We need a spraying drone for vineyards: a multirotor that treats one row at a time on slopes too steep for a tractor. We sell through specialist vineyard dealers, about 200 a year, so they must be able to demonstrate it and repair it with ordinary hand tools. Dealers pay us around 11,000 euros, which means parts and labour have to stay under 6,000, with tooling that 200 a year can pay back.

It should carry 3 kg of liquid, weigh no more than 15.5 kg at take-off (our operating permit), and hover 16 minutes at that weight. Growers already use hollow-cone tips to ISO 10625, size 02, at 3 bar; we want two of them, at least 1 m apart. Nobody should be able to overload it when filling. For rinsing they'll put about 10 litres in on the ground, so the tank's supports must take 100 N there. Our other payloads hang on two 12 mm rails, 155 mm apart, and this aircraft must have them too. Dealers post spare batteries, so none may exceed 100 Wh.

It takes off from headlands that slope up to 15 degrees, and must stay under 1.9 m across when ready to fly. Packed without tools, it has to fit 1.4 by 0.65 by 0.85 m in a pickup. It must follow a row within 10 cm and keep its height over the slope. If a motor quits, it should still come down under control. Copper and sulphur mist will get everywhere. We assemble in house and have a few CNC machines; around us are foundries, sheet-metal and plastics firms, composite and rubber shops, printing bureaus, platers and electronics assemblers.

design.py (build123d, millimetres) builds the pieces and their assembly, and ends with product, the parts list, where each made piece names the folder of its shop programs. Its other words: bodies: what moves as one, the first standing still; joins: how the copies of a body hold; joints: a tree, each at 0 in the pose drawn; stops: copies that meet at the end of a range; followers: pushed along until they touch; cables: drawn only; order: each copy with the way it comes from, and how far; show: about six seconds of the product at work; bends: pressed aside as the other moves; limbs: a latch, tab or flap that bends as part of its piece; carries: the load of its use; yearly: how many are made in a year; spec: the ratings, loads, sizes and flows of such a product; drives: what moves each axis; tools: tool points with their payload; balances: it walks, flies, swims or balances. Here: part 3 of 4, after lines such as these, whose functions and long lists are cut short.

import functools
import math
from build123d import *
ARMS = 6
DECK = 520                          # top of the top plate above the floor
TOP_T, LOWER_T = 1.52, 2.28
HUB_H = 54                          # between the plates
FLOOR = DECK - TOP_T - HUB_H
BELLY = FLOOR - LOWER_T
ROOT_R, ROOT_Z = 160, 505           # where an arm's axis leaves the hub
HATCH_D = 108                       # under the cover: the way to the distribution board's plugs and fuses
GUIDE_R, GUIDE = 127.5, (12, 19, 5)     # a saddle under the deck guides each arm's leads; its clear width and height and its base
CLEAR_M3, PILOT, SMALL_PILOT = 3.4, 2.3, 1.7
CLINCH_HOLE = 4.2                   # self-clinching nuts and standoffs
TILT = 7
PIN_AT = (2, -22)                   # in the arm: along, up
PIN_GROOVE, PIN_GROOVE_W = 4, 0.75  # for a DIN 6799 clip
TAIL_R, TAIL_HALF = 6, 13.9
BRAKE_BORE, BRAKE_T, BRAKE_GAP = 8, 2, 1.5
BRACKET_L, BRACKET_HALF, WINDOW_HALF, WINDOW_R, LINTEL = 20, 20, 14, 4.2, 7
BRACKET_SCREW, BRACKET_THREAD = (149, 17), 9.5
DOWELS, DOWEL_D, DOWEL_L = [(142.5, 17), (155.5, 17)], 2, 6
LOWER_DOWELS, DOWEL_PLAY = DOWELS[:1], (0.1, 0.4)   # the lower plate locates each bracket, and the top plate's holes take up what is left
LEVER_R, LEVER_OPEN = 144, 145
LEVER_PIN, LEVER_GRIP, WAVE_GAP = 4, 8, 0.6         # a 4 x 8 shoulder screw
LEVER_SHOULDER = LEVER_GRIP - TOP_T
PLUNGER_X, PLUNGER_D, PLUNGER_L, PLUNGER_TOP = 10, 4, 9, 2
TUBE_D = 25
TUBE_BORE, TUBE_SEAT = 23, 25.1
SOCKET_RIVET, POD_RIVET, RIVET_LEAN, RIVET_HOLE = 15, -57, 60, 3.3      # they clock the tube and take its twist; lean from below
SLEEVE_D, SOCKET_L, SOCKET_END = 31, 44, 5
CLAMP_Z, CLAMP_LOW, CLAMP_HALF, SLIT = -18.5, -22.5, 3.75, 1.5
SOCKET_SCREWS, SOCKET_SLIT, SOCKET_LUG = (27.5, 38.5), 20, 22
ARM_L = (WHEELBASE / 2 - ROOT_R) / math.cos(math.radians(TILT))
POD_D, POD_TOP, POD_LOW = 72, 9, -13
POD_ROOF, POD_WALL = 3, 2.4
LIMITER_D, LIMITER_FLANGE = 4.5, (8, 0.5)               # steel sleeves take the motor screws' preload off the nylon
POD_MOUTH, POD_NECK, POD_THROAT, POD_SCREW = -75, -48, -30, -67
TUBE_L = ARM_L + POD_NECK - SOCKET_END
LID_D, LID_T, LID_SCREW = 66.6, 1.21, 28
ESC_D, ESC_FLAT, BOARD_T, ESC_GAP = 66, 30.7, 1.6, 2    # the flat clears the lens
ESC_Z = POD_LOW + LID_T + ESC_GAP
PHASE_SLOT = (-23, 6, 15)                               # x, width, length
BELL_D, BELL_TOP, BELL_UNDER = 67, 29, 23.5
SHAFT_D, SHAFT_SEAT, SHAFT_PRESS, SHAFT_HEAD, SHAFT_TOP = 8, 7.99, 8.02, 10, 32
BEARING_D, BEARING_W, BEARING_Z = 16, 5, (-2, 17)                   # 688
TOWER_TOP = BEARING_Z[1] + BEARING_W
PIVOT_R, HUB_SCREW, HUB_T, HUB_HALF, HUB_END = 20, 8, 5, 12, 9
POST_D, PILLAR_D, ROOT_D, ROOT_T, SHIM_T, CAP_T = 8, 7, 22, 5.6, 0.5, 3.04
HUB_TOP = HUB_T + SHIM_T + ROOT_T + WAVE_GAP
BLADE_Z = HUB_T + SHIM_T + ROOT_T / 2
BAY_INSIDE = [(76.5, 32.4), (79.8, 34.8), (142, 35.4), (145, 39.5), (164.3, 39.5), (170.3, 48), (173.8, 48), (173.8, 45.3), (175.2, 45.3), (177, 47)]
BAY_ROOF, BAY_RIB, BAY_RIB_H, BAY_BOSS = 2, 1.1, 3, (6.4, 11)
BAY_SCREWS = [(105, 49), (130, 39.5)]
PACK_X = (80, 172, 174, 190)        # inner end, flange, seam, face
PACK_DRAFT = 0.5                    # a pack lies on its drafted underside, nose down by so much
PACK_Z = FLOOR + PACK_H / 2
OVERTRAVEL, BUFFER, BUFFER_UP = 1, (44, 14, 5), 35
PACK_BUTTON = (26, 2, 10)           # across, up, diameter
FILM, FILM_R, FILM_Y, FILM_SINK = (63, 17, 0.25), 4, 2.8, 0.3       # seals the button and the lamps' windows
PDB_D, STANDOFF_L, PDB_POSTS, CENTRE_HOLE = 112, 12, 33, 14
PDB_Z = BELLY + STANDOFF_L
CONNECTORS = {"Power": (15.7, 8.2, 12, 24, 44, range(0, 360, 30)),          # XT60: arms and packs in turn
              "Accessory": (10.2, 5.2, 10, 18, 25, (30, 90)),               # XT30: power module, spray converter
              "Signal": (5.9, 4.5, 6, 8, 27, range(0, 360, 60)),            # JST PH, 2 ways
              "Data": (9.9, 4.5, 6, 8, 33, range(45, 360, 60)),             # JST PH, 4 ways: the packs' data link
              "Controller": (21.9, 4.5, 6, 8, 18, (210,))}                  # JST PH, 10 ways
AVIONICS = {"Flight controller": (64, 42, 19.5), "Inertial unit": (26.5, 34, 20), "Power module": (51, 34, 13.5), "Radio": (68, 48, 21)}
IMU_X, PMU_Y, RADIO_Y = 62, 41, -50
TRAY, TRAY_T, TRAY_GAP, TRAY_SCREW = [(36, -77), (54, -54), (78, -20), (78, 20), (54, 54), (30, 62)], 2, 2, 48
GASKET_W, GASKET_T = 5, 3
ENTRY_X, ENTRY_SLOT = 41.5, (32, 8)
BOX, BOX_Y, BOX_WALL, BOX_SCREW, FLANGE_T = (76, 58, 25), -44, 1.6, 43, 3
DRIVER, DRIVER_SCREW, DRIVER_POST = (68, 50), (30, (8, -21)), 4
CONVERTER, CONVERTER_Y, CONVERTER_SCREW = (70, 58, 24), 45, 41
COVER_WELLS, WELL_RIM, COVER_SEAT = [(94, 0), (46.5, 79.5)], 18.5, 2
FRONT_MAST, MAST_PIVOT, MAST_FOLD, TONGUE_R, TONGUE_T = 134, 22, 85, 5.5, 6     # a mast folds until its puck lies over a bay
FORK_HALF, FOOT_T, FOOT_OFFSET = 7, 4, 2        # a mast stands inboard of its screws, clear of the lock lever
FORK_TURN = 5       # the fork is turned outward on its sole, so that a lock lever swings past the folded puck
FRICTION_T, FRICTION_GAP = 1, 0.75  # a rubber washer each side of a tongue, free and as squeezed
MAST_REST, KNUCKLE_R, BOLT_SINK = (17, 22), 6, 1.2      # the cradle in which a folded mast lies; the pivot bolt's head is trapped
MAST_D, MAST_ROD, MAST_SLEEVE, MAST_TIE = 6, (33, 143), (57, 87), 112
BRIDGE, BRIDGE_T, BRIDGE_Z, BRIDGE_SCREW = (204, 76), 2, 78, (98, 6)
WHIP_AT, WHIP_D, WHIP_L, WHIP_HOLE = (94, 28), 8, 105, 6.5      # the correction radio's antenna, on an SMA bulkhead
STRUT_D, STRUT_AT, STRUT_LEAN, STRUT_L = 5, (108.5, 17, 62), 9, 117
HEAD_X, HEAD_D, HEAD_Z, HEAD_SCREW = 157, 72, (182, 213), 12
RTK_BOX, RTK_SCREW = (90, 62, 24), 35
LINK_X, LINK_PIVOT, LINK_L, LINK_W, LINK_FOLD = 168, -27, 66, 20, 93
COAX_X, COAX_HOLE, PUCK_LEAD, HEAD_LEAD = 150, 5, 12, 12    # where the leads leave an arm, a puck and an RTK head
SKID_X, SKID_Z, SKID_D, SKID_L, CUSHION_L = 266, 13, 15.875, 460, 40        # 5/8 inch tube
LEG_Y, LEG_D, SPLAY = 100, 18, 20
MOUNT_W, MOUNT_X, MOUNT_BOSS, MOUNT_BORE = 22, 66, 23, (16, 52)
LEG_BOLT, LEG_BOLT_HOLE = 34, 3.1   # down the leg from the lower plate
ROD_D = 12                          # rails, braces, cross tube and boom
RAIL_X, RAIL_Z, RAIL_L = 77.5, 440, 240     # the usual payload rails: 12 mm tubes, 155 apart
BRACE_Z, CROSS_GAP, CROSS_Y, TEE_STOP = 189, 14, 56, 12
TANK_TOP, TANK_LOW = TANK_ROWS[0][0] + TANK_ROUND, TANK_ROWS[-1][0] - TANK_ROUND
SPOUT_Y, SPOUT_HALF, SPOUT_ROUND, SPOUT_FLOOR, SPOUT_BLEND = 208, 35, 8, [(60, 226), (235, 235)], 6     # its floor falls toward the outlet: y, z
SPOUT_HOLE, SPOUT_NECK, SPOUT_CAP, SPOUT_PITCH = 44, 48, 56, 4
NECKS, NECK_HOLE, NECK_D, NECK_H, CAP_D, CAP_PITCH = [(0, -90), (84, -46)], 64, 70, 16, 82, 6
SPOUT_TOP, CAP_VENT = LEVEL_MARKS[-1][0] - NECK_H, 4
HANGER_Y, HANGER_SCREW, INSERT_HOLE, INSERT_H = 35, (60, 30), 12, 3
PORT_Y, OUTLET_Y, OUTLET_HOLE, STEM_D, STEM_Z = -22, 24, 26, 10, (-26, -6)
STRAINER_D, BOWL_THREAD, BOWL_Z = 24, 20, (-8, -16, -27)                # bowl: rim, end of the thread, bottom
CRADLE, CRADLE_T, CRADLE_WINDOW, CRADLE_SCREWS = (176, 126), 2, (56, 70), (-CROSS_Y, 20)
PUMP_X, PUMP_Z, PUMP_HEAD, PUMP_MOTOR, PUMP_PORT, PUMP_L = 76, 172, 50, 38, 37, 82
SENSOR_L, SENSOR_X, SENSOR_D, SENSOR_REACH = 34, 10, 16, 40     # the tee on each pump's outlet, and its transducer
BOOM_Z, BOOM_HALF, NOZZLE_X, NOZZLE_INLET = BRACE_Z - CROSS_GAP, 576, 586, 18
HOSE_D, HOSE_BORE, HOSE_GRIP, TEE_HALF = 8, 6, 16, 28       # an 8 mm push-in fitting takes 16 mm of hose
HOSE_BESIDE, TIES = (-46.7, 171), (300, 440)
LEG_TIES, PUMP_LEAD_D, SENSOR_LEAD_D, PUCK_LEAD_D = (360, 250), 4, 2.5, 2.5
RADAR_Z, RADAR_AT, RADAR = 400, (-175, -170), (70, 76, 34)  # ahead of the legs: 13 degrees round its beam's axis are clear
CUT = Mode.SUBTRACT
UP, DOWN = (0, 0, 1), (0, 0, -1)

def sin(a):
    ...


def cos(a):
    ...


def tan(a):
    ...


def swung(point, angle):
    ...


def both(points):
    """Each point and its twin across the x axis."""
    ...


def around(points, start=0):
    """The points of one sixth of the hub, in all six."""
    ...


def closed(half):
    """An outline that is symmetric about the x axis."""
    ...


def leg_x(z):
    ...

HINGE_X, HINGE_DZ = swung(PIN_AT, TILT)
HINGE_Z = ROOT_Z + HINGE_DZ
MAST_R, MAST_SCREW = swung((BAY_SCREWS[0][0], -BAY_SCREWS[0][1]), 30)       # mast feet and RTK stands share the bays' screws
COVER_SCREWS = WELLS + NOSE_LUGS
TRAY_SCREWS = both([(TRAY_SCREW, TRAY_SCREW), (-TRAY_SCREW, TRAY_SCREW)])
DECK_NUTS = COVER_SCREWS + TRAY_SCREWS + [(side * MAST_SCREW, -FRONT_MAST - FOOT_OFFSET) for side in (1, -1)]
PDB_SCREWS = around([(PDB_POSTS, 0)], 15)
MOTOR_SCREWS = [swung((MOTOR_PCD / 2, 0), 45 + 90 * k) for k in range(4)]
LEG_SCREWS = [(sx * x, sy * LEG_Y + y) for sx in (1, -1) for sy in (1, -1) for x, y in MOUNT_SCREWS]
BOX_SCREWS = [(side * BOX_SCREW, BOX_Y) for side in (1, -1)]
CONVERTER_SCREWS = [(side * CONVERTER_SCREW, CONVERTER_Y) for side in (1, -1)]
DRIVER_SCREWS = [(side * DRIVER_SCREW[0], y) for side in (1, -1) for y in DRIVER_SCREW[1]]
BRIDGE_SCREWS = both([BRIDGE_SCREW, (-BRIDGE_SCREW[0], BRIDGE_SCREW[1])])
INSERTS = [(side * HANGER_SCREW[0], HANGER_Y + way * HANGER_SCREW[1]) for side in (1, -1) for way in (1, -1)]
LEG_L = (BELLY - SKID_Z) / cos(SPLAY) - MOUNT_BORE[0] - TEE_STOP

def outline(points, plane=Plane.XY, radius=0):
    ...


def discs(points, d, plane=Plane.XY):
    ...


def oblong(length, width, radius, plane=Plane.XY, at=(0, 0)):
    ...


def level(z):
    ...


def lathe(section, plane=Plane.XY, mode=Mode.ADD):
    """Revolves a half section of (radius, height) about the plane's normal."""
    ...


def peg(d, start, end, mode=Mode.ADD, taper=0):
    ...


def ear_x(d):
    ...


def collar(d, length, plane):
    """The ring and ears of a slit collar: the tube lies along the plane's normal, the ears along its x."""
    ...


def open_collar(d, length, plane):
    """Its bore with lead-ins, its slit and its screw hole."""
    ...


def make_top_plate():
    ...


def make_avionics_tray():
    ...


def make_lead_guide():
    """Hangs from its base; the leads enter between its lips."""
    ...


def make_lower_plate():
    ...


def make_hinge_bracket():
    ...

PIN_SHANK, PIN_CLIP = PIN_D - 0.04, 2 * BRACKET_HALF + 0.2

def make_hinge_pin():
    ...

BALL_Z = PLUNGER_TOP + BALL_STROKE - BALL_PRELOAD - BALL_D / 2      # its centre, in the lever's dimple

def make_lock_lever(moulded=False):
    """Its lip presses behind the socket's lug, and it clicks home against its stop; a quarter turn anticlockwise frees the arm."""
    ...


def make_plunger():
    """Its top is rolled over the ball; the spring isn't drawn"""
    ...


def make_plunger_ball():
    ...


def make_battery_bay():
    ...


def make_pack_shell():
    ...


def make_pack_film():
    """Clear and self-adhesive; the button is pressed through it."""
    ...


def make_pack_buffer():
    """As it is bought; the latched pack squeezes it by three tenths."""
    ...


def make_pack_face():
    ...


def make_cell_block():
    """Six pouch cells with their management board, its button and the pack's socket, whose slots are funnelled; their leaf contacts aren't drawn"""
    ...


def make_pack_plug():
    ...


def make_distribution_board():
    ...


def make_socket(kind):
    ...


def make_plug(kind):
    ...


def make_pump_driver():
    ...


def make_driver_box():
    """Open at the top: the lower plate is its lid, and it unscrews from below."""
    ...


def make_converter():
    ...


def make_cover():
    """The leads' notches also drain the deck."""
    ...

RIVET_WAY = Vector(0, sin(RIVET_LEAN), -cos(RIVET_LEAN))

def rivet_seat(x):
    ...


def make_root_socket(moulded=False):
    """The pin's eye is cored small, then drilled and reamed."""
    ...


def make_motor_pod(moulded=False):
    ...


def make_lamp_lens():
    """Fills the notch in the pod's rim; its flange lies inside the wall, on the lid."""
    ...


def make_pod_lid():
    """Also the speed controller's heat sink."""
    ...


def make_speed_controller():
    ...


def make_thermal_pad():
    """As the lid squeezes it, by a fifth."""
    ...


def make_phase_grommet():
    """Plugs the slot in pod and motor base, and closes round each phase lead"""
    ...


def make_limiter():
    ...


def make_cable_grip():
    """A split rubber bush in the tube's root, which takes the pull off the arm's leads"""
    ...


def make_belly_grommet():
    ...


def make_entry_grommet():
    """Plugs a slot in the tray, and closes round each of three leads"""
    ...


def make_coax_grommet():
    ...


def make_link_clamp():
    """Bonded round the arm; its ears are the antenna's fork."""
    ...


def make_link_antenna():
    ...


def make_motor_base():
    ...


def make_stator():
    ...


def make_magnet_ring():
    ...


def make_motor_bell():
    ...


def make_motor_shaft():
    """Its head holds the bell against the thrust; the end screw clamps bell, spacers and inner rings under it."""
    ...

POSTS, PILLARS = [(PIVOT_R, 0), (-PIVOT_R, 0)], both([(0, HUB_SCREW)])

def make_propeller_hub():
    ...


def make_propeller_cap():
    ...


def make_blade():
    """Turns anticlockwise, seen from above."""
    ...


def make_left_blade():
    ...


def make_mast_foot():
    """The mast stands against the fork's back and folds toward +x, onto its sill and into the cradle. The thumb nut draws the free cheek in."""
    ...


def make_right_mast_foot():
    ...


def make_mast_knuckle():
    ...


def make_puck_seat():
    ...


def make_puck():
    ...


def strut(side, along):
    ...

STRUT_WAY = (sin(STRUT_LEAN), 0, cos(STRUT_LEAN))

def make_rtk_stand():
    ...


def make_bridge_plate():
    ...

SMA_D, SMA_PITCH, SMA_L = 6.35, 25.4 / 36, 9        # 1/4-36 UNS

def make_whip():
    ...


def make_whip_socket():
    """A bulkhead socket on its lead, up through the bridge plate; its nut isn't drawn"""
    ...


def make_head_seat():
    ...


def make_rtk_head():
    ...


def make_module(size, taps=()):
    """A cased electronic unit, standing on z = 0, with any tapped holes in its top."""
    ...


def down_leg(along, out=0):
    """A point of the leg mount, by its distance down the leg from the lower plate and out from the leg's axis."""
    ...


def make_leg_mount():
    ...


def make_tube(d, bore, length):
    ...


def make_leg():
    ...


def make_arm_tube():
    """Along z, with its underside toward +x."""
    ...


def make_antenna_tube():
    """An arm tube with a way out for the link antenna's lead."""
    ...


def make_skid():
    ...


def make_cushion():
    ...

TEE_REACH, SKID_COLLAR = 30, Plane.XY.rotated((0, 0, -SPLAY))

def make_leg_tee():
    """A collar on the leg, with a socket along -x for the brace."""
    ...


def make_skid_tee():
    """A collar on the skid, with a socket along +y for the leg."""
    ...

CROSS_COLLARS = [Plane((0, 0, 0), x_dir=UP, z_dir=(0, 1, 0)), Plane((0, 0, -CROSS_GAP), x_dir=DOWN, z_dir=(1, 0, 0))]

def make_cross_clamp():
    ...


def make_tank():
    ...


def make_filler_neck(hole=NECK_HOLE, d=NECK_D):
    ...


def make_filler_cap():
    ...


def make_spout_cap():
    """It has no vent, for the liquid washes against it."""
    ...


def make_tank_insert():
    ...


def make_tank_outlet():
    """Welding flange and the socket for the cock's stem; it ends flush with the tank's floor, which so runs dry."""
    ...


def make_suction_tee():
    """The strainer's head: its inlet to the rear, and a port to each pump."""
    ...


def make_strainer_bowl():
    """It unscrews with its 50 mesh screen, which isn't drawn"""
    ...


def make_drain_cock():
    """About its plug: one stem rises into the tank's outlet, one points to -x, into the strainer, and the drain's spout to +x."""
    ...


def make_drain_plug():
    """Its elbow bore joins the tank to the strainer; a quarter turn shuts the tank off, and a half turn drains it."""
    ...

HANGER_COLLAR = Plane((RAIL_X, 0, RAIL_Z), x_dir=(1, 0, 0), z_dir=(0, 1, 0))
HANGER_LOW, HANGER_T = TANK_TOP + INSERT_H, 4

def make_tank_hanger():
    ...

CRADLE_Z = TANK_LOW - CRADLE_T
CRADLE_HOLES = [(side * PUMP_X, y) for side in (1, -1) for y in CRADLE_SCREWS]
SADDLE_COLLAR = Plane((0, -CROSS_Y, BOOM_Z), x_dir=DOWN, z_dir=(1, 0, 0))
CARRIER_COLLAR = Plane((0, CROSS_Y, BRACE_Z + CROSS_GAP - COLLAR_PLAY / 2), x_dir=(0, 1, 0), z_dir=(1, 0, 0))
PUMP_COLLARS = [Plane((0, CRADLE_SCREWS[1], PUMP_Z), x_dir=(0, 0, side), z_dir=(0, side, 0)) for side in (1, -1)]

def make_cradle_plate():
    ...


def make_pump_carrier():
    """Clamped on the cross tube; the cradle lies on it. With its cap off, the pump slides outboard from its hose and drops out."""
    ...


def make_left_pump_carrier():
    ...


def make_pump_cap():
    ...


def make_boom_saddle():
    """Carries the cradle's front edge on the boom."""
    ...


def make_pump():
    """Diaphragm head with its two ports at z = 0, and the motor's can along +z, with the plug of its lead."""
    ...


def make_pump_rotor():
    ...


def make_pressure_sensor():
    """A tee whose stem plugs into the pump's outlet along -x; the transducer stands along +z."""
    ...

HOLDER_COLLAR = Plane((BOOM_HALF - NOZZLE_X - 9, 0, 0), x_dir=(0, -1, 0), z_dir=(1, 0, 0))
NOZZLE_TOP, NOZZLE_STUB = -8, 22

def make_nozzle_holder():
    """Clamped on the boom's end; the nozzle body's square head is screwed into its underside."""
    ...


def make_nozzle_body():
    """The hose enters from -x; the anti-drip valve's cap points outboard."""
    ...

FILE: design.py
def make_nozzle_tip():
    """Hollow-cone tip to ISO 10625, size 02, in its cap."""
    with BuildPart() as tip:
        lathe([(9, -51), (12, -51), (12, -64), (6, -66), (5, -71), (1.5, -71), (0.6, -69.5), (0.6, -68), (3, -65), (3, -60), (9, -60)])
        for side in (1, -1):
            extrude(oblong(6, 3, 1, level(-52), (side * 13, 0)), amount=-11)
    return tip.part


def make_suction_hose():
    return make_tube(HOSE_D, HOSE_BORE, PUMP_X - PUMP_PORT - TEE_HALF + 2 * HOSE_GRIP)


def make_boom_hose():
    y, z = HOSE_BESIDE
    start, end = PUMP_X + PUMP_PORT + SENSOR_L, NOZZLE_X - NOZZLE_STUB
    stations = [(start - HOSE_GRIP, PORT_Y, PUMP_Z), (start + 3, PORT_Y, PUMP_Z), (280, y, z), (end - 90, y, z),
                (end - 48, y - 2.3, z - 5), (end - 3, -CROSS_Y, BOOM_Z - NOZZLE_INLET), (end + HOSE_GRIP, -CROSS_Y, BOOM_Z - NOZZLE_INLET)]
    with BuildPart() as hose:
        with BuildLine() as way:
            for a, b in zip(stations, stations[1:]):
                if a[1:] == b[1:]:
                    Line(a, b)
                else:
                    Bezier(a, ((a[0] + b[0]) / 2, *a[1:]), ((a[0] + b[0]) / 2, *b[1:]), b)
        with BuildSketch(Plane(stations[0], z_dir=(1, 0, 0))):
            Circle(HOSE_D / 2)
            Circle(HOSE_BORE / 2, mode=CUT)
        sweep(path=way.line)
    return hose.part


def make_left_boom_hose():
    with BuildPart() as hose:
        add(make_boom_hose())
        mirror(about=Plane.YZ, mode=Mode.REPLACE)
    return hose.part


def wrapped(rod_d, lead_d, beside, more=0):
    """The outline round a rod along x and the lead or hose that lies beside it."""
    apart, heading = math.hypot(*beside), math.degrees(math.atan2(beside[1], beside[0]))
    lean, a, b = math.degrees(math.asin((rod_d - lead_d) / 2 / apart)), rod_d / 2 + more, lead_d / 2 + more
    with BuildSketch(Plane.YZ) as sketch:
        Circle(a)
        with Locations(beside):
            Circle(b)
        flank = [(a * sin(lean), a * cos(lean)), (apart + b * sin(lean), b * cos(lean))]
        Polygon(*[swung(p, heading) for p in closed(flank)], align=None)
    return sketch.sketch


def make_cable_tie(rod_d, lead_d, beside):
    with BuildPart() as tie:
        extrude(wrapped(rod_d, lead_d, beside, 0.9), amount=1.8, both=True)
        extrude(wrapped(rod_d, lead_d, beside), amount=1.8, both=True, mode=CUT)
        extrude(oblong(4, 3.4, 0, Plane.YZ, (0, -rod_d / 2 - 2.1)), amount=1.8, both=True)
    return tie.part


def make_mast_sleeve():
    """As shrunk on the rod and its lead; its lining fills the gaps."""
    length = MAST_SLEEVE[1] - MAST_SLEEVE[0]
    with BuildPart() as sleeve:
        extrude(wrapped(MAST_D, PUCK_LEAD_D, (MAST_LEAD, 0), 1.2), amount=length)
        for y, d in ((0, MAST_D - 0.1), (MAST_LEAD, PUCK_LEAD_D)):
            extrude(discs([(y, 0)], d, Plane.YZ), amount=length, mode=CUT)
    return sleeve.part


RADAR_COLLAR = Plane((-leg_x(RADAR_Z), -LEG_Y, RADAR_Z), x_dir=(-cos(SPLAY), tan(30), sin(SPLAY)), z_dir=(sin(SPLAY), 0, cos(SPLAY)))     # ears away from the tank
RADAR_TOP = RADAR_Z - 7
RADAR_SCREWS = [(RADAR_AT[0] + side * 24, RADAR_AT[1]) for side in (1, -1)]


def make_radar_bracket():
    root, (x, y) = RADAR_COLLAR.origin, RADAR_AT
    reach = Vector(x - root.X, y - root.Y)
    arm = Plane((root.X, root.Y, RADAR_TOP), x_dir=reach, z_dir=UP)
    with BuildPart() as bracket:
        collar(LEG_D, 20, RADAR_COLLAR)
        extrude(outline(closed([(0, 9), (reach.length, 14)]), arm), amount=FOOT_T)
        extrude(oblong(RADAR[0] + 4, 22, 4, level(RADAR_TOP), RADAR_AT), amount=FOOT_T)
        rib = [(0, 1), (0, 17), (16, 18), (reach.length + 6, 7), (reach.length + 6, 1)]
        extrude(outline(rib, Plane(arm.origin, x_dir=arm.x_dir, z_dir=-arm.y_dir)), amount=2, both=True)
        open_collar(LEG_D, 20, RADAR_COLLAR)
        extrude(discs(RADAR_SCREWS, CLEAR_M3, level(RADAR_TOP)), amount=FOOT_T, mode=CUT)
    return bracket.part


# Standard parts

def make_screw(head, d, length, point=0.12):
    """head: its half section from the bearing face up, ending on the axis."""
    with BuildPart() as screw:
        lathe([(0, -length), (d / 2 - point * d, -length), (d / 2, (point if point < 0.3 else 0.8) * d - length), *head])
    return screw.part


def keyed(screw, flats, top, depth):
    with BuildPart() as part:
        add(screw)
        with BuildSketch(level(top)):
            RegularPolygon(flats / 2, 6, major_radius=False)
        extrude(amount=-depth, mode=CUT)
    return part.part


def make_cap_screw(length):
    return keyed(make_screw([(1.5, 0), (2.75, 0), (2.75, 2.7), (2.5, 3), (0, 3)], 3, length), 2.5, 3, 1.6)


def make_button_screw(d, length):
    r, high = 0.95 * d, 0.55 * d
    return keyed(make_screw([(d / 2, 0), (r, 0), (r, 0.15 * high), (0.8 * r, 0.65 * high), (0.42 * r, high), (0, high)], d, length), 0.6 * d + 0.1, high, 0.35 * d)


def make_countersunk_screw(length):
    return keyed(make_screw([(1.5, -1.86), (3.36, 0), (0, 0)], 3, length), 2, 0, 1.1)


def make_tapping_screw(d, length):
    r, high = 0.95 * d, 0.83 * d
    with BuildPart() as screw:
        add(make_screw([(d / 2, 0), (r, 0), (r, 0.58 * high), (0.65 * r, high), (0, high)], d, length, 0.4))
        with BuildSketch(level(high)):
            Rectangle(d, 0.25 * d)
            Rectangle(0.25 * d, d)
        extrude(amount=-high / 2, mode=CUT)
    return screw.part


def make_shoulder_screw():
    r = LEVER_PIN / 2 - 0.02
    return keyed(make_screw([(1.5, -LEVER_GRIP), (r, -LEVER_GRIP), (r, 0), (3.5, 0), (3.5, 3), (0, 3)], 3, LEVER_GRIP + 6), 2, 3, 1.6)


def make_hexagon_bolt(length):
    with BuildPart() as bolt:
        with BuildSketch():
            RegularPolygon(2.75, 6, major_radius=False)
        extrude(amount=2)
        add(make_screw([(1.5, 0), (0, 0)], 3, length))
    return bolt.part


def make_thumb_nut():
    with BuildPart() as nut:
        lathe([(1.5, 0), (3, 0), (3, 3.9), (6, 3.9), (6, 6.9), (1.5, 6.9)])
    return nut.part


def make_dowel():
    r = DOWEL_D / 2
    with BuildPart() as dowel:
        lathe([(0, 0), (r - 0.2, 0), (r, 0.2), (r, DOWEL_L - 0.2), (r - 0.2, DOWEL_L), (0, DOWEL_L)])
    return dowel.part


def make_lock_nut():
    with BuildPart() as nut:
        with BuildSketch():
            RegularPolygon(2.75, 6, major_radius=False)
        extrude(amount=2.4)
        peg(5.2, (0, 0, 2.4), (0, 0, 4))
        Hole(1.5)
    return nut.part


def make_clinch_nut():
    with BuildPart() as nut:
        lathe([(1.5, -0.9), (CLINCH_HOLE / 2, -0.9), (CLINCH_HOLE / 2, 0), (3.15, 0), (3.15, 1.5), (1.5, 1.5)])
    return nut.part


def make_blind_rivet():
    """As set, through a sleeve and the arm's tube."""
    grip = (SLEEVE_D - TUBE_BORE) / 2 + 0.2
    with BuildPart() as rivet:
        lathe([(0.9, 0.9), (2, 0.8), (3.2, 0.2), (3.2, 0), (1.6, 0), (1.6, -grip), (2.1, -grip), (2.1, -grip - 1.4), (1.6, -grip - 2.4), (0.9, -grip - 2.4)])
    return rivet.part


def make_e_clip():
    with BuildPart() as clip:
        with BuildSketch():
            Circle(4.5)
            Circle(PIN_GROOVE / 2, mode=CUT)
            Polygon((0, -1.65), (5, -1.9), (5, 1.9), (0, 1.65), align=None, mode=CUT)
        extrude(amount=0.7)
    return clip.part


# Where things stand

def facing(point, way, x_dir=None):
    return Location(Plane(point, x_dir=x_dir, z_dir=way))


SIX, THREE, TWO, SIDES = range(ARMS), range(3), range(2), (1, -1)
FLIP = Rot(180, 0, 0)
SPOKE = [Rot(0, 0, 60 * k) for k in SIX]
BAY = [Rot(0, 0, 60 * k + 30) for k in SIX]
PACK = [b * Pos(PACK_X[1], 0, PACK_Z) * Rot(0, -PACK_DRAFT, 0) * Pos(-PACK_X[1], 0, 0) for b in BAY]
ARM = [s * Pos(ROOT_R, 0, ROOT_Z) * Rot(0, -TILT, 0) for s in SPOKE]
POD = [a * Pos(ARM_L, 0, 0) for a in ARM]
MOTOR = [p * Pos(0, 0, POD_TOP) for p in POD]
ROTOR = [m * Rot(0, 0, -60 * k) for k, m in enumerate(MOTOR)]
PROP = [r * Pos(0, 0, BELL_TOP) for r in ROTOR]
BLADE = [p * Rot(0, 0, turn) * Pos(PIVOT_R, 0, BLADE_Z) for p in PROP for turn in (0, 180)]
LEVER = [s * Pos(LEVER_R, 0, DECK) for s in SPOKE]
PLUNGER = [at * Pos(PLUNGER_X, 0, 0) for at in LEVER]

HINGE = [s * facing((ROOT_R + HINGE_X, BRACKET_HALF, HINGE_Z), (0, 1, 0), DOWN) for s in SPOKE]
LINK = [ARM[k] * Pos(LINK_X, 0, 0) for k in (0, 3)]
MAST_SOLE = [*[s * Pos(MAST_R, 0, DECK) * Rot(0, 0, 90) for s in SPOKE[1:3]], Pos(0, -FRONT_MAST - FOOT_OFFSET, DECK)]      # +y toward the cover
MAST = [sole * Rot(0, 0, -FORK_TURN if j else FORK_TURN) * Pos(0, FOOT_OFFSET, 0) for j, sole in enumerate(MAST_SOLE)]
MAST_FEET = ["Right mast foot-1", "Mast foot-1", "Mast foot-2"]     # the rear masts fold away from each other
STAND = [Pos(0, 0, DECK) * Rot(0, 0, turn) for turn in (0, 180)]
CORNERS = [(sx, sy) for sx in SIDES for sy in SIDES]
LEG_WAY = {sx: Vector(-sx * sin(SPLAY), 0, cos(SPLAY)) for sx in SIDES}
FOOT = [Vector(sx * SKID_X, sy * LEG_Y, SKID_Z) for sx, sy in CORNERS]
LEG_BOLTS = [facing((sx * down_leg(LEG_BOLT)[0], sy * (LEG_Y + MOUNT_W / 2), BELLY + down_leg(LEG_BOLT)[1]), (0, sy, 0), UP) for sx, sy in CORNERS]
LEG_TEE = [facing((sx * leg_x(BRACE_Z), sy * LEG_Y, BRACE_Z), LEG_WAY[sx], (0, sy, 0)) for sx, sy in CORNERS]
SKID_TEE = [facing(foot, (0, -sx, 0), (sx * cos(SPLAY), 0, sin(SPLAY))) for foot, (sx, _) in zip(FOOT, CORNERS)]
CROSS = [Pos(sx * leg_x(BRACE_Z), sy * CROSS_Y, BRACE_Z) * Rot(0, 90 + 90 * sy, 0) for sx, sy in CORNERS]
HANGER = [Pos(0, HANGER_Y, 0) * Rot(0, 0, turn) for turn in (0, 180)]
CARRIER = [Pos(sx * PUMP_X, 0, 0) for sx in SIDES]
PUMP = [facing((sx * PUMP_X, PORT_Y, PUMP_Z), (0, 1, 0), (sx, 0, 0)) for sx in SIDES]
NOZZLE = [Pos(sx * NOZZLE_X, -CROSS_Y, BOOM_Z) * Rot(0, 0, 90 - 90 * sx) for sx in SIDES]
NECK = [Pos(x, y, TANK_TOP) for x, y in NECKS]
STRAINER = Pos(0, PORT_Y, PUMP_Z)
COCK = Pos(0, OUTLET_Y, PUMP_Z) * Rot(0, 0, 90)
SPOUT = Pos(0, SPOUT_Y, SPOUT_TOP)
SENSOR = [at * Pos(PUMP_PORT, 0, 0) for at in PUMP]
PUMP_CAP = [at * Pos(0, CRADLE_SCREWS[1], 0) * Rot(0, 0, 180 * j) * Pos(0, -CRADLE_SCREWS[1], 0) for j, at in enumerate(CARRIER)]
CARRIERS = ["Pump carrier-1", "Left pump carrier-1"]
BRAKES = [a * facing((PIN_AT[0], side * (WINDOW_HALF - BRAKE_GAP), PIN_AT[1]), (0, side, 0), UP) for a in ARM for side in SIDES]
BUFFER_AT = facing((BAY_INSIDE[0][0] - (HUB_H - BAY_ROOF - BUFFER_UP) * tan(0.5), 0, FLOOR + BUFFER_UP), (cos(0.5), 0, -sin(0.5)), (0, 1, 0))
TRAY_Z = DECK + TRAY_GAP
ON_TRAY = Pos(0, 0, TRAY_Z + TRAY_T)
BOX_AT = Pos(0, BOX_Y, BELLY)
DRIVER_AT = BOX_AT * Pos(0, 0, BOX_WALL + DRIVER_POST - BOX[2])
MODULE_AT = {"Flight controller-1": (0, 0), "Inertial unit-1": (IMU_X, 0), "Inertial unit-2": (-IMU_X, 0), "Power module-1": (0, PMU_Y), "Radio-1": (0, RADIO_Y)}
SOCKETS = {kind: [Rot(0, 0, a) * Pos(r, 0, PDB_Z + BOARD_T) for a in headings] for kind, (*_, r, headings) in CONNECTORS.items()}
RIVETS = [place * facing(rivet_seat(x), RIVET_WAY) for k in SIX for place, x in ((ARM[k], SOCKET_RIVET), (POD[k], POD_RIVET))]
LEG_LEAD, MAST_LEAD = (LEG_D + PUMP_LEAD_D) / 2 + 0.3, (MAST_D + PUCK_LEAD_D) / 2 + 0.25     # from a tube's axis to the lead that is tied to it
SENSOR_LEAD = LEG_LEAD + (PUMP_LEAD_D + SENSOR_LEAD_D) / 2 + 0.15
TUBES = [f"Arm tube-{k - k // 3}" if k % 3 else f"Antenna arm tube-{k // 3 + 1}" for k in SIX]
DATALINK, DATALINK_X = (32, 50, 13), 68


def ear(place, d, plane=Plane.XY, side=1):
    """The seat of a collar's screw head."""
    return place * Location(plane) * facing((ear_x(d), side * CLAMP_HALF, 0), (0, side, 0), UP)


# Each clamp: its piece, what it grips, and where its screw lies
CLAMPS = [
    *[(f"Root socket-{k + 1}", TUBES[k], ARM[k] * facing((x, CLAMP_HALF, CLAMP_Z), (0, 1, 0), UP)) for k in SIX for x in SOCKET_SCREWS],
    *[(f"Motor pod-{k + 1}" if k < 4 else f"Front motor pod-{k - 3}", TUBES[k], POD[k] * facing((POD_SCREW, CLAMP_HALF, CLAMP_Z), (0, 1, 0), UP)) for k in SIX],
    *[(f"Tank hanger-{j + 1}", f"Rail-{j + 1}", ear(HANGER[j], ROD_D, HANGER_COLLAR)) for j in TWO],
    *[(f"Leg tee-{j + 1}", f"Leg-{j + 1}", ear(LEG_TEE[j], LEG_D, side=-sx * sy)) for j, (sx, sy) in enumerate(CORNERS)],
    *[(f"Skid tee-{j + 1}", f"Skid-{j // 2 + 1}", ear(SKID_TEE[j], SKID_D, SKID_COLLAR)) for j in range(4)],
    *[(f"Cross clamp-{j + 1}", f"Brace-{j // 2 + 1}", ear(CROSS[j], ROD_D, CROSS_COLLARS[0], -sx * sy)) for j, (sx, sy) in enumerate(CORNERS)],
    *[(f"Cross clamp-{j + 1}", "Cross tube-1" if sy > 0 else "Boom-1", ear(CROSS[j], ROD_D, CROSS_COLLARS[1], -sy)) for j, (sx, sy) in enumerate(CORNERS)],
    *[(f"Boom saddle-{j + 1}", "Boom-1", ear(CARRIER[j], ROD_D, SADDLE_COLLAR, -1)) for j in TWO],
    *[(CARRIERS[j], "Cross tube-1", ear(CARRIER[j], ROD_D, CARRIER_COLLAR, -1)) for j in TWO],
    *[(CARRIERS[j], f"Pump-{j + 1}", ear(CARRIER[j], PUMP_MOTOR, plane, SIDES[j])) for j in TWO for plane in PUMP_COLLARS],
    *[(f"Nozzle holder-{j + 1}", "Boom-1", ear(NOZZLE[j], ROD_D, HOLDER_COLLAR, -1)) for j in TWO],
    ("Radar bracket-1", "Leg-4", ear(Location(), LEG_D, RADAR_COLLAR)),
]
PIVOTS = [*[m * facing((0, -FORK_HALF, MAST_PIVOT), (0, -1, 0), (1, 0, 0)) for m in MAST],
          *[link * facing((0, FORK_HALF, LINK_PIVOT), (0, 1, 0), (1, 0, 0)) for link in LINK]]
DECK_SCREWS = [(k, swung((x, y), 30 * side + 60 * k)) for k in SIX for x, half in BAY_SCREWS for side, y in ((1, -half), (-1, half))]
UNDER_FEET = [p for k, p in DECK_SCREWS if k < 4 and math.hypot(*p) < MAST_R + 2]
BARE_DECK = [p for _, p in DECK_SCREWS if p not in UNDER_FEET]

if __name__ == "__main__":
    bracket, pin, clip, lever, shoulder_screw = make_hinge_bracket(), make_hinge_pin(), make_e_clip(), make_lock_lever(), make_shoulder_screw()
    bay, shell, face, cells, plug = make_battery_bay(), make_pack_shell(), make_pack_face(), make_cell_block(), make_pack_plug()
    socket, pod, lens, lid, esc, pad = make_root_socket(), make_motor_pod(), make_lamp_lens(), make_pod_lid(), make_speed_controller(), make_thermal_pad()
    base, stator, ring, bell, shaft = make_motor_base(), make_stator(), make_magnet_ring(), make_motor_bell(), make_motor_shaft()
    hub, hub_cap, blade, left_blade = make_propeller_hub(), make_propeller_cap(), make_blade(), make_left_blade()
    link_clamp, link_antenna = make_link_clamp(), make_link_antenna()
    foot, knuckle, puck_seat, puck = make_mast_foot(), make_mast_knuckle(), make_puck_seat(), make_puck()
    stand, head_seat, rtk_head, imu = make_rtk_stand(), make_head_seat(), make_rtk_head(), make_module(AVIONICS["Inertial unit"])
    mount, leg_tee, skid_tee, cross_clamp, skid, cushion = make_leg_mount(), make_leg_tee(), make_skid_tee(), make_cross_clamp(), make_skid(), make_cushion()
    neck, cap, insert, hanger, pump_cap = make_filler_neck(), make_filler_cap(), make_tank_insert(), make_tank_hanger(), make_pump_cap()
    pump, pump_rotor, suction_hose, sensor = make_pump(), make_pump_rotor(), make_suction_hose(), make_pressure_sensor()
    tie = make_cable_tie(ROD_D, HOSE_D, (HOSE_BESIDE[0] + CROSS_Y, HOSE_BESIDE[1] - BOOM_Z))
    leg_tie, mast_tie = make_cable_tie(LEG_D, SENSOR_LEAD_D, (SENSOR_LEAD, 0)), make_cable_tie(MAST_D, PUCK_LEAD_D, (MAST_LEAD, 0))
    rivet, coax_grommet, friction_washer = make_blind_rivet(), make_coax_grommet(), make_tube(2 * TONGUE_R, 3.4, FRICTION_T)
    bell_spacer, bearing_spacer = (make_tube(10.4, SHAFT_D + 0.1, length) for length in (BELL_UNDER - TOWER_TOP, BEARING_Z[1] - BEARING_Z[0] - BEARING_W))
    holder, nozzle, tip = make_nozzle_holder(), make_nozzle_body(), make_nozzle_tip()
    arm_tube, leg, rail = make_arm_tube(), make_leg(), make_tube(ROD_D, ROD_D - 2, RAIL_L)
    brace, mast_rod = make_tube(ROD_D, ROD_D - 2, 2 * (LEG_Y - TEE_STOP)), make_tube(MAST_D, MAST_D - 2, MAST_ROD[1] - MAST_ROD[0])
    strut_rod, cross_half = make_tube(STRUT_D, STRUT_D - 2, STRUT_L), leg_x(BRACE_Z) + 8
    outer_ring, inner_ring = make_tube(BEARING_D, 11, BEARING_W), make_tube(10.6, SHAFT_D, BEARING_W)
    nylon_washer, blade_spring, lever_spring, end_washer = make_tube(16, POST_D + 0.4, SHIM_T), make_tube(16, POST_D + 0.4, 0.5), make_tube(9, 4.3, 0.5), make_tube(10, 5.3, 1)
    esc_spacer, board_spacer, lock_nut, clinch_nut = make_tube(5, 2.4, ESC_GAP), make_tube(CLINCH_HOLE, 3, STANDOFF_L), make_lock_nut(), make_clinch_nut()
    m3 = {length: make_button_screw(3, length) for length in (6, 8, 10, 20)}
    cap_screw = {length: make_cap_screw(length) for length in (8, 12, 14, 20, 30)}
    m5, sunk_screw, hanger_screw = make_button_screw(5, 8), make_countersunk_screw(10), make_button_screw(5, 12)
    tapping, long_tapping = make_tapping_screw(2.9, 9.5), make_tapping_screw(2.9, 13)
    sockets, plugs = ({kind: make(kind) for kind in CONNECTORS} for make in (make_socket, make_plug))
    antenna_tube, saddle, grommet, cable_grip = make_antenna_tube(), make_boom_saddle(), make_phase_grommet(), make_cable_grip()
    small_tapping, lid_screw = make_tapping_screw(2.2, 6.5), make_tapping_screw(2.2, 9.5)
    plunger, ball, dowel, limiter, bearing_spring = make_plunger(), make_plunger_ball(), make_dowel(), make_limiter(), make_tube(15.8, 13.4, 0.5)
    mast_bolt, thumb_nut, mast_sleeve, entry_grommet = make_hexagon_bolt(20), make_thumb_nut(), make_mast_sleeve(), make_entry_grommet()
    film, buffer, guide = make_pack_film(), make_pack_buffer(), make_lead_guide()
    brake_washer, tray_spacer = make_tube(2 * TAIL_R, BRAKE_BORE, BRAKE_T), make_tube(6, 3.2, TRAY_GAP)

    assembly = Compound(children=[
        Pos(0, 0, BELLY) * make_lower_plate(),  # Lower plate-1
        Pos(0, 0, DECK - TOP_T) * make_top_plate(),  # Top plate-1
        Pos(0, 0, BELLY) * make_belly_grommet(),  # Belly grommet-1
        *[s * Pos(GUIDE_R, 0, DECK - TOP_T) * guide for s in SPOKE],  # Lead guide
        *[s * Pos(GUIDE_R, 0, DECK) * m3[6] for s in SPOKE],  # Guide screw, nylon patch
        *[s * Pos(ROOT_R, 0, FLOOR) * bracket for s in SPOKE],  # Hinge bracket
        *[Pos(x, y, BELLY) * FLIP * m3[10] for x, y in around(both([BRACKET_SCREW]))],  # Bracket screw, thread lock
        *[Pos(x, y, DECK) * m3[10] for x, y in around(both([BRACKET_SCREW]))],  # Bracket screw, thread lock
        *[Pos(x, y, DECK - DOWEL_L) * dowel for x, y in around(both(DOWELS))],  # Bracket dowel
        *[Pos(x, y, BELLY) * dowel for x, y in around(both(LOWER_DOWELS))],  # Bracket dowel
        *[h * pin for h in HINGE],  # Hinge pin
        *[h * Pos(0, 0, -PIN_CLIP - 0.725) * Rot(0, 0, 180) * clip for h in HINGE],  # Hinge clip
        *[at * lever for at in LEVER],  # Lock lever
        *[at * Pos(0, 0, 0.05) * lever_spring for at in LEVER],  # Lever wave washer
        *[at * Pos(0, 0, LEVER_SHOULDER) * shoulder_screw for at in LEVER],  # Lever screw, thread lock
        *[at * plunger for at in PLUNGER],  # Lever plunger
        *[at * Pos(0, 0, BALL_Z) * ball for at in PLUNGER],  # Plunger ball
        *[b * Pos(0, 0, DECK - TOP_T) * bay for b in BAY],  # Battery bay
        *[Pos(x, y, DECK) * tapping for x, y in BARE_DECK],  # Bay screw
        *[Pos(x, y, DECK + FOOT_T) * long_tapping for x, y in UNDER_FEET],  # Foot screw
        *[at * shell for at in PACK],  # Pack shell
        *[at * face for at in PACK],  # Pack face
        *[at * facing((PACK_X[3] - FILM_SINK, FILM_Y, PACK_BUTTON[1]), (1, 0, 0), (0, 1, 0)) * film for at in PACK],  # Pack film
        *[b * BUFFER_AT * buffer for b in BAY],  # Pack buffer
        *[at * cells for at in PACK],  # Battery cells
        *[b * Pos(0, 0, FLOOR) * plug for b in BAY],  # Pack plug
        Pos(0, 0, PDB_Z) * make_distribution_board(),  # Distribution board-1
        *[Pos(x, y, BELLY) * board_spacer for x, y in PDB_SCREWS],  # Board spacer
        *[Pos(x, y, PDB_Z + BOARD_T) * m3[8] for x, y in PDB_SCREWS],  # Board screw, thread lock
        *[at * sockets["Power"] for at in SOCKETS["Power"]],  # Power socket
        *[at * plugs["Power"] for at in SOCKETS["Power"]],  # Power plug
        *[at * sockets["Accessory"] for at in SOCKETS["Accessory"]],  # Accessory socket
        *[at * plugs["Accessory"] for at in SOCKETS["Accessory"]],  # Accessory plug
        *[at * sockets["Signal"] for at in SOCKETS["Signal"]],  # Signal socket
        *[at * plugs["Signal"] for at in SOCKETS["Signal"]],  # Signal plug
        *[at * sockets["Data"] for at in SOCKETS["Data"]],  # Data socket
        *[at * plugs["Data"] for at in SOCKETS["Data"]],  # Data plug
        *[at * sockets["Controller"] for at in SOCKETS["Controller"]],  # Controller socket
        *[at * plugs["Controller"] for at in SOCKETS["Controller"]],  # Controller plug
        Pos(0, 0, TRAY_Z) * make_avionics_tray(),  # Avionics tray-1
        Pos(0, 0, TRAY_Z - GASKET_T) * make_tube(HATCH_D + 2 + 2 * GASKET_W, HATCH_D + 2, GASKET_T),  # Tray gasket-1
        *[Pos(x, y, DECK) * tray_spacer for x, y in TRAY_SCREWS],  # Tray spacer
        *[ON_TRAY * Pos(x, y) * m3[8] for x, y in TRAY_SCREWS],  # Tray screw, nylon patch
        *[Pos(side * ENTRY_X, 0, TRAY_Z) * entry_grommet for side in SIDES],  # Deck grommet
        ON_TRAY * Pos(*MODULE_AT["Flight controller-1"]) * make_module(AVIONICS["Flight controller"]),  # Flight controller-1
        *[ON_TRAY * Pos(*MODULE_AT[f"Inertial unit-{j + 1}"]) * imu for j in TWO],  # Inertial unit
        ON_TRAY * Pos(*MODULE_AT["Power module-1"]) * make_module(AVIONICS["Power module"]),  # Power module-1
        ON_TRAY * Pos(*MODULE_AT["Radio-1"]) * make_module(AVIONICS["Radio"]),  # Radio-1
        Pos(0, 0, DECK) * make_cover(),  # Cover-1
        *[Pos(x, y, DECK + COVER_SEAT) * m3[6] for x, y in COVER_SCREWS],  # Cover screw, nylon patch
        *[Pos(x, y, DECK - TOP_T) * FLIP * clinch_nut for x, y in DECK_NUTS],  # Plate nut
        *[Pos(x, y, FLOOR) * clinch_nut for x, y in BOX_SCREWS + CONVERTER_SCREWS],  # Plate nut
        *[a * socket for a in ARM],  # Root socket
        *[at * brake_washer for at in BRAKES],  # Brake washer
        *[ARM[k] * facing((SOCKET_END, 0, 0), (1, 0, 0), DOWN) * arm_tube for k in SIX if k % 3],  # Arm tube
        *[ARM[k] * facing((SOCKET_END, 0, 0), (1, 0, 0), DOWN) * antenna_tube for k in (0, 3)],  # Antenna arm tube
        *[a * Pos(SOCKET_END, 0, 0) * cable_grip for a in ARM],  # Cable grip
        *[ARM[k] * Pos(COAX_X, 0, -TUBE_D / 2) * coax_grommet for k in (0, 3)],  # Coax grommet
        *[at * rivet for at in RIVETS],  # Arm rivet
        *[p * pod for p in POD[:4]],  # Motor pod
        *[p * pod for p in POD[4:]],  # Front motor pod
        *[p * lens for p in POD],  # Lamp lens
        *[p * Pos(0, 0, POD_LOW) * lid for p in POD],  # Pod lid
        *[p * Pos(0, 0, ESC_Z) * esc for p in POD],  # Speed controller
        *[p * Pos(0, 0, ESC_Z - ESC_GAP) * pad for p in POD],  # Thermal pad
        *[p * Pos(0, side * LID_SCREW, ESC_Z - ESC_GAP) * esc_spacer for p in POD for side in SIDES],  # Lid spacer
        *[p * Pos(0, side * LID_SCREW, POD_LOW) * FLIP * lid_screw for p in POD for side in SIDES],  # Lid screw
        *[m * base for m in MOTOR],  # Motor base
        *[m * Pos(x, y, -POD_ROOF) * limiter for m in MOTOR for x, y in MOTOR_SCREWS],  # Compression limiter
        *[m * Pos(x, y, -POD_ROOF - LIMITER_FLANGE[1]) * FLIP * cap_screw[8] for m in MOTOR for x, y in MOTOR_SCREWS],  # Motor screw, thread lock
        *[m * Pos(PHASE_SLOT[0], 0, -POD_ROOF) * grommet for m in MOTOR],  # Phase grommet
        *[m * stator for m in MOTOR],  # Motor stator
        *[m * ring for m in MOTOR],  # Motor rotor
        *[r * bell for r in ROTOR],  # Motor bell
        *[m * shaft for m in MOTOR],  # Motor shaft
        *[m * Pos(0, 0, z) * outer_ring for m in MOTOR for z in BEARING_Z],  # Bearing outer ring
        *[m * Pos(0, 0, z) * inner_ring for m in MOTOR for z in BEARING_Z],  # Bearing inner ring
        *[m * Pos(0, 0, BEARING_Z[0] + BEARING_W) * bearing_spacer for m in MOTOR],  # Bearing spacer
        *[m * Pos(0, 0, BEARING_Z[1] - WAVE_GAP + 0.05) * bearing_spring for m in MOTOR],  # Bearing wave washer
        *[m * Pos(0, 0, TOWER_TOP) * bell_spacer for m in MOTOR],  # Bell spacer
        *[m * Pos(0, 0, BEARING_Z[0] - 1) * end_washer for m in MOTOR],  # Shaft washer
        *[m * Pos(0, 0, BEARING_Z[0] - 1) * FLIP * m5 for m in MOTOR],  # Shaft screw, thread lock
        *[p * hub for p in PROP],  # Propeller hub
        *[p * Pos(0, 0, HUB_TOP) * hub_cap for p in PROP],  # Propeller cap
        *[b * blade for j, b in enumerate(BLADE) if j // 2 % 2 == 0],  # Propeller blade CCW
        *[b * left_blade for j, b in enumerate(BLADE) if j // 2 % 2],  # Propeller blade CW
        *[b * Pos(0, 0, -ROOT_T / 2 - SHIM_T) * nylon_washer for b in BLADE],  # Blade washer
        *[b * Pos(0, 0, ROOT_T / 2 + 0.05) * blade_spring for b in BLADE],  # Blade wave washer
        *[p * Pos(x, y, HUB_TOP + CAP_T) * m3[10] for p in PROP for x, y in POSTS],  # Post screw, thread lock
        *[p * Pos(x, y, HUB_TOP + CAP_T) * m3[20] for p in PROP for x, y in PILLARS],  # Hub screw, thread lock
        *[at * link_clamp for at in LINK],  # Antenna clamp
        *[at * Pos(0, 0, LINK_PIVOT) * link_antenna for at in LINK],  # Link antenna
        MAST[0] * make_right_mast_foot(),  # Right mast foot-1
        *[m * foot for m in MAST[1:]],  # Mast foot
        *[MAST_SOLE[2] * Pos(side * MAST_SCREW, 0, FOOT_T) * m3[8] for side in SIDES],  # Front foot screw, nylon patch
        *[m * knuckle for m in MAST],  # Mast knuckle
        *[m * Pos(0, 0, MAST_ROD[0]) * mast_rod for m in MAST],  # Mast rod
        *[m * puck_seat for m in MAST],  # Puck seat
        *[m * puck for m in MAST],  # GNSS puck
        *[m * facing((0, 0, MAST_SLEEVE[0]), (-1, 0, 0), UP) * mast_sleeve for m in MAST],  # Mast sleeve
        *[m * facing((0, 0, MAST_TIE), (-1, 0, 0), UP) * mast_tie for m in MAST],  # Mast tie
        *[at * Pos(0, 0, side * (TONGUE_T + FRICTION_T) / 2 - FRICTION_T / 2 - FORK_HALF) * friction_washer for at in PIVOTS for side in SIDES],  # Friction washer
        *[at * Pos(0, 0, -BOLT_SINK) * mast_bolt for at in PIVOTS[:3]],  # Mast screw
        *[at * Pos(0, 0, -2 * FORK_HALF) * FLIP * thumb_nut for at in PIVOTS[:3]],  # Mast nut
        *[at * cap_screw[20] for at in PIVOTS[3:]],  # Pivot screw
        *[at * Pos(0, 0, -2 * FORK_HALF) * FLIP * lock_nut for at in PIVOTS[3:]],  # Pivot nut
        *[s * stand for s in STAND],  # RTK stand
        Pos(0, 0, DECK + BRIDGE_Z) * make_bridge_plate(),  # Bridge plate-1
        *[Pos(x, y, DECK + BRIDGE_Z + BRIDGE_T) * tapping for x, y in BRIDGE_SCREWS],  # Bridge screw
        *[s * facing(strut(side, 0), STRUT_WAY) * strut_rod for s in STAND for side in SIDES],  # RTK strut
        *[s * head_seat for s in STAND],  # Head seat
        *[s * Pos(HEAD_X, 0, HEAD_Z[0]) * rtk_head for s in STAND],  # RTK antenna
        *[s * Pos(HEAD_X, side * HEAD_SCREW, HEAD_Z[0] - FOOT_T) * FLIP * m3[8] for s in STAND for side in SIDES],  # Unit screw, nylon patch
        Pos(0, 0, DECK + BRIDGE_Z - RTK_BOX[2]) * make_module(RTK_BOX, [(side * RTK_SCREW, 0) for side in SIDES]),  # RTK processor-1
        *[Pos(side * RTK_SCREW, 0, DECK + BRIDGE_Z + BRIDGE_T) * m3[8] for side in SIDES],  # Unit screw, nylon patch
        Pos(DATALINK_X, 0, DECK + BRIDGE_Z - DATALINK[2]) * make_module(DATALINK),  # Correction radio-1
        Pos(*WHIP_AT, DECK + BRIDGE_Z) * make_whip_socket(),  # Whip socket-1
        Pos(*WHIP_AT, DECK + BRIDGE_Z + BRIDGE_T) * make_whip(),  # Correction whip-1
        *[Pos(0, sy * LEG_Y, BELLY) * Rot(0, 0, 90 - 90 * sx) * mount for sx, sy in CORNERS],  # Leg mount
        *[Pos(x, y, FLOOR) * sunk_screw for x, y in LEG_SCREWS],  # Leg screw, thread lock
        *[facing(at + LEG_WAY[sx] * TEE_STOP, LEG_WAY[sx], (0, 1, 0)) * leg for at, (sx, _) in zip(FOOT, CORNERS)],  # Leg
        *[at * cap_screw[30] for at in LEG_BOLTS],  # Cross screw
        *[at * Pos(0, 0, -MOUNT_W) * FLIP * lock_nut for at in LEG_BOLTS],  # Cross nut
        *[facing((sx * RAIL_X, -RAIL_L / 2, RAIL_Z), (0, 1, 0)) * rail for sx in SIDES],  # Rail
        *[at * leg_tee for at in LEG_TEE],  # Leg tee
        *[facing((sx * leg_x(BRACE_Z), TEE_STOP - LEG_Y, BRACE_Z), (0, 1, 0)) * brace for sx in SIDES],  # Brace
        *[at * cross_clamp for at in CROSS],  # Cross clamp
        facing((-cross_half, CROSS_Y, BRACE_Z + CROSS_GAP), (1, 0, 0)) * make_tube(ROD_D, ROD_D - 2, 2 * cross_half),  # Cross tube-1
        facing((-BOOM_HALF, -CROSS_Y, BOOM_Z), (1, 0, 0)) * make_tube(ROD_D, ROD_D - 2, 2 * BOOM_HALF),  # Boom-1
        *[at * skid_tee for at in SKID_TEE],  # Skid tee
        *[facing((sx * SKID_X, -SKID_L / 2, SKID_Z), (0, 1, 0)) * skid for sx in SIDES],  # Skid
        *[facing((sx * SKID_X, -SKID_L / 2, SKID_Z), (0, -1, 0)) * cushion for sx in SIDES],  # Front skid cushion
        *[facing((sx * SKID_X, SKID_L / 2, SKID_Z), (0, 1, 0)) * cushion for sx in SIDES],  # Rear skid cushion
        *[at * cap_screw[12] for _, _, at in CLAMPS],  # Clamp screw
        *[at * Pos(0, 0, -2 * CLAMP_HALF) * FLIP * lock_nut for _, _, at in CLAMPS],  # Clamp nut
        Pos(0, 0, 0) * make_tank(),  # Tank-1
        *[at * neck for at in NECK],  # Filler neck
        NECK[0] * cap,  # Filler cap-1
        NECK[1] * cap,  # Service cap-1
        *[Pos(x, y, TANK_TOP) * insert for x, y in INSERTS],  # Tank insert
        SPOUT * make_filler_neck(SPOUT_HOLE, SPOUT_NECK),  # Spout neck-1
        SPOUT * make_spout_cap(),  # Spout cap-1
        Pos(0, OUTLET_Y, TANK_LOW) * make_tank_outlet(),  # Tank outlet-1
        STRAINER * make_suction_tee(),  # Suction tee-1
        STRAINER * make_strainer_bowl(),  # Strainer bowl-1
        COCK * make_drain_cock(),  # Drain cock-1
        COCK * make_drain_plug(),  # Drain plug-1
        *[at * hanger for at in HANGER],  # Tank hanger
        *[Pos(x, y, HANGER_LOW + HANGER_T) * hanger_screw for x, y in INSERTS],  # Hanger screw, nylon patch

        Pos(0, 0, CRADLE_Z) * make_cradle_plate(),  # Cradle plate-1
        *[Pos(x, y, TANK_LOW) * tapping for x, y in CRADLE_HOLES],  # Cradle screw
        CARRIER[0] * make_pump_carrier(),  # Pump carrier-1
        CARRIER[1] * make_left_pump_carrier(),  # Left pump carrier-1
        *[at * pump_cap for at in PUMP_CAP],  # Pump cap
        *[at * saddle for at in CARRIER],  # Boom saddle
        *[at * pump for at in PUMP],  # Pump
        *[at * pump_rotor for at in PUMP],  # Pump rotor
        *[at * sensor for at in SENSOR],  # Pressure sensor
        *[facing((sx * (TEE_HALF - HOSE_GRIP), PORT_Y, PUMP_Z), (sx, 0, 0)) * suction_hose for sx in SIDES],  # Suction hose
        Pos(0, 0, 0) * make_boom_hose(),  # Boom hose-1
        Pos(0, 0, 0) * make_left_boom_hose(),  # Left boom hose-1
        *[Pos(sx * x, -CROSS_Y, BOOM_Z) * tie for sx in SIDES for x in TIES],  # Cable tie
        *[facing((sx * leg_x(z), LEG_Y, z), LEG_WAY[sx].cross(Vector(0, 1, 0)), LEG_WAY[sx]) * leg_tie for sx in SIDES for z in LEG_TIES],  # Leg tie
        *[at * holder for at in NOZZLE],  # Nozzle holder
        *[at * nozzle for at in NOZZLE],  # Nozzle body
        *[at * tip for at in NOZZLE],  # Nozzle tip
        *[at * Pos(0, 0, 6) * cap_screw[14] for at in NOZZLE],  # Nozzle screw
        BOX_AT * make_driver_box(),  # Driver box-1
        *[Pos(x, y, BELLY - FLANGE_T) * FLIP * m3[8] for x, y in BOX_SCREWS],  # Box screw, nylon patch
        DRIVER_AT * make_pump_driver(),  # Pump driver-1
        *[DRIVER_AT * Pos(x, y, BOARD_T) * small_tapping for x, y in DRIVER_SCREWS],  # Driver screw
        Pos(0, CONVERTER_Y, BELLY) * make_converter(),  # Converter-1
        *[Pos(x, y, BELLY - FLANGE_T) * FLIP * m3[8] for x, y in CONVERTER_SCREWS],  # Unit screw, nylon patch
        Pos(0, 0, 0) * make_radar_bracket(),  # Radar bracket-1
        Pos(*RADAR_AT, RADAR_TOP - RADAR[2]) * make_module(RADAR, [(x - RADAR_AT[0], y - RADAR_AT[1]) for x, y in RADAR_SCREWS]),  # Radar altimeter-1
        *[Pos(x, y, RADAR_TOP + FOOT_T) * m3[8] for x, y in RADAR_SCREWS],  # Unit screw, nylon patch
    ])


# The product

def at(place, *point):
    return [round(v, 3) for v in (place * Pos(*point or (0, 0, 0))).position]


def way(place, *direction):
    return [round(v, 5) for v in (place * Pos(*direction)).position - place.position]


def one(piece, k):
    return f"{piece}-{k + 1}"


def each(piece, k, per):
    """The k-th set of so many copies."""
    return [one(piece, per * k + j) for j in range(per)]


def made(folder, material, finish, **more):
    return {"folder": folder, "material": material, "finish": finish, **more}


def bought(name, finish, material, grams, **more):
    return {"bought": name, "finish": finish, "material": material, "grams": grams, **more}


def carbon(d, bore, length, work=""):
    return bought(f"carbon fibre tube {d} x {bore}, {round(length)} long{work}", CARBON, "carbon fibre", round(1.55e-3 * math.pi / 4 * (d * d - bore * bore) * length, 1))


def taps(points, z, depth, d=3, pitch=0.5):
    return [{"male": False, "d": d, "pitch": pitch, "from": [x, y, z], "to": [x, y, z + depth]} for x, y in points]


def black(name):
    """A2 stainless, blackened: the spray reaches every screw."""
    return {"bought": name, "finish": "blackened steel", "material": "stainless steel 304"}


def printed(folder):
    return made(folder, "PA12", BLACK)


BLACK, RED, WHITE, CARBON, ANODISED = "#1b1b1d plastic", "#d4202c plastic", "#f0f0ec plastic", "#232426 plastic", "#1c1c1f anodised aluminium"
YELLOW, PACK_PLASTIC = "#e8b820 plastic", "PC-ABS V0"
ALUMINIUM, NYLON = "aluminium 6061-T6", "PA6-GF30"
LAMINATE = "phenolic laminate"
MOTOR_NAME = "frameless outrunner motor 6010, 130 rpm/V, 52 V 25 A, sensorless"
PUMP_NAME = "DC motor 24 V 40 W with diaphragm pump head, 3.5 L/min, check valves, bypass set to 4.5 bar and sealed plug"
NECK_NAME = "spin-weld filler neck 70 with vented cap and gasket"
PLUNGER_NAME = "spring plunger 4 x 9, smooth, press-in, ball 3, stroke 0.9, 12 to 19 N"
STRAINER_NAME = "suction strainer 50 mesh with screw-off bowl and three 8 mm push fittings"
COCK_NAME = "three-way plug cock, elbow bore, shut at mid turn, with 10 mm and 8 mm stems"
SPOUT_NAME = "spin-weld filler neck 48 with sealed cap and gasket"
STRAINER_THREAD = {"d": BOWL_THREAD, "pitch": 2, "from": [0, 0, BOWL_Z[1]], "to": [0, 0, BOWL_Z[0]]}
SMA_THREAD = {"d": SMA_D, "pitch": round(SMA_PITCH, 3), "from": [0, 0, 0], "to": [0, 0, SMA_L]}
NECK_THREAD = {"d": NECK_D, "pitch": CAP_PITCH, "from": [0, 0, NECK_H], "to": [0, 0, 3]}
SPOUT_THREAD = NECK_THREAD | {"d": SPOUT_NECK, "pitch": SPOUT_PITCH}

pieces = {
    "Lower plate": made("lower_plate", ALUMINIUM, ANODISED),
    "Top plate": made("top_plate", ALUMINIUM, ANODISED),
    "Bridge plate": made("bridge_plate", LAMINATE, CARBON),
    "Cradle plate": made("cradle_plate", LAMINATE, CARBON),
    "Avionics tray": made("avionics_tray", LAMINATE, CARBON),
    "Hinge bracket": made("hinge_bracket", ALUMINIUM, ANODISED),
    "Hinge pin": made("hinge_pin", "stainless steel 303", "stainless steel"),
    "Lock lever": made("lock_lever", NYLON, RED),
    "Battery bay": made("battery_bay", NYLON, BLACK),
    "Pack shell": made("pack_shell", PACK_PLASTIC, "#2b2c2e plastic"),
    "Pack face": made("pack_face", PACK_PLASTIC, "#2b2c2e plastic"),
    "Pack film": made("pack_film", "PET", "clear"),
    "Cover": made("cover", "ASA", "#2b2c2e plastic"),
    "Distribution board": made("distribution_board", "FR4", "green plastic"),
    "Speed controller": made("speed_controller", "FR4", "green plastic"),
    "Pump driver": made("pump_driver", "FR4", "green plastic"),
    "Root socket": made("root_socket", NYLON, BLACK),
    "Motor pod": made("motor_pod", NYLON, BLACK),
    "Front motor pod": made("motor_pod", NYLON, RED),
    "Lamp lens": made("lamp_lens", "PC", WHITE),
    "Pod lid": made("pod_lid", "aluminium 5052-H32", ANODISED),
    "Motor base": made("motor_base", ALUMINIUM, ANODISED),
    "Motor bell": made("motor_bell", ALUMINIUM, ANODISED),
    "Motor shaft": made("motor_shaft", "stainless steel 420", "stainless steel"),
    "Propeller hub": made("propeller_hub", "aluminium 7075-T6", ANODISED),
    "Propeller cap": made("propeller_cap", ALUMINIUM, ANODISED),
    "Propeller blade CCW": made("blade_ccw", NYLON, "#303236 plastic"),
    "Propeller blade CW": made("blade_cw", NYLON, "#303236 plastic"),
    "Leg mount": made("leg_mount", ALUMINIUM, ANODISED),
    "Skid": made("skid", ALUMINIUM, "aluminium"),
    "Tank": made("tank", "HDPE", "#e4dcd6 plastic"),
    **{name: printed(name.lower().replace(" ", "_")) for name in (
        "Antenna clamp", "Mast foot", "Right mast foot", "Mast knuckle", "Puck seat", "RTK stand", "Head seat", "Leg tee", "Skid tee", "Cross clamp",
        "Tank hanger", "Pump carrier", "Left pump carrier", "Pump cap", "Boom saddle", "Nozzle holder", "Driver box", "Radar bracket")},
    "Arm tube": carbon(TUBE_D, TUBE_BORE, TUBE_L, ", two holes drilled to order"),
    "Antenna arm tube": carbon(TUBE_D, TUBE_BORE, TUBE_L, ", three holes drilled to order"),
    "Leg": carbon(LEG_D, LEG_D - 2, LEG_L, ", cross-drilled to order"),
    "Rail": carbon(ROD_D, ROD_D - 2, RAIL_L),
    "Brace": carbon(ROD_D, ROD_D - 2, 2 * (LEG_Y - TEE_STOP)),
    "Cross tube": carbon(ROD_D, ROD_D - 2, 2 * leg_x(BRACE_Z) + 16),
    "Boom": carbon(ROD_D, ROD_D - 2, 2 * BOOM_HALF),
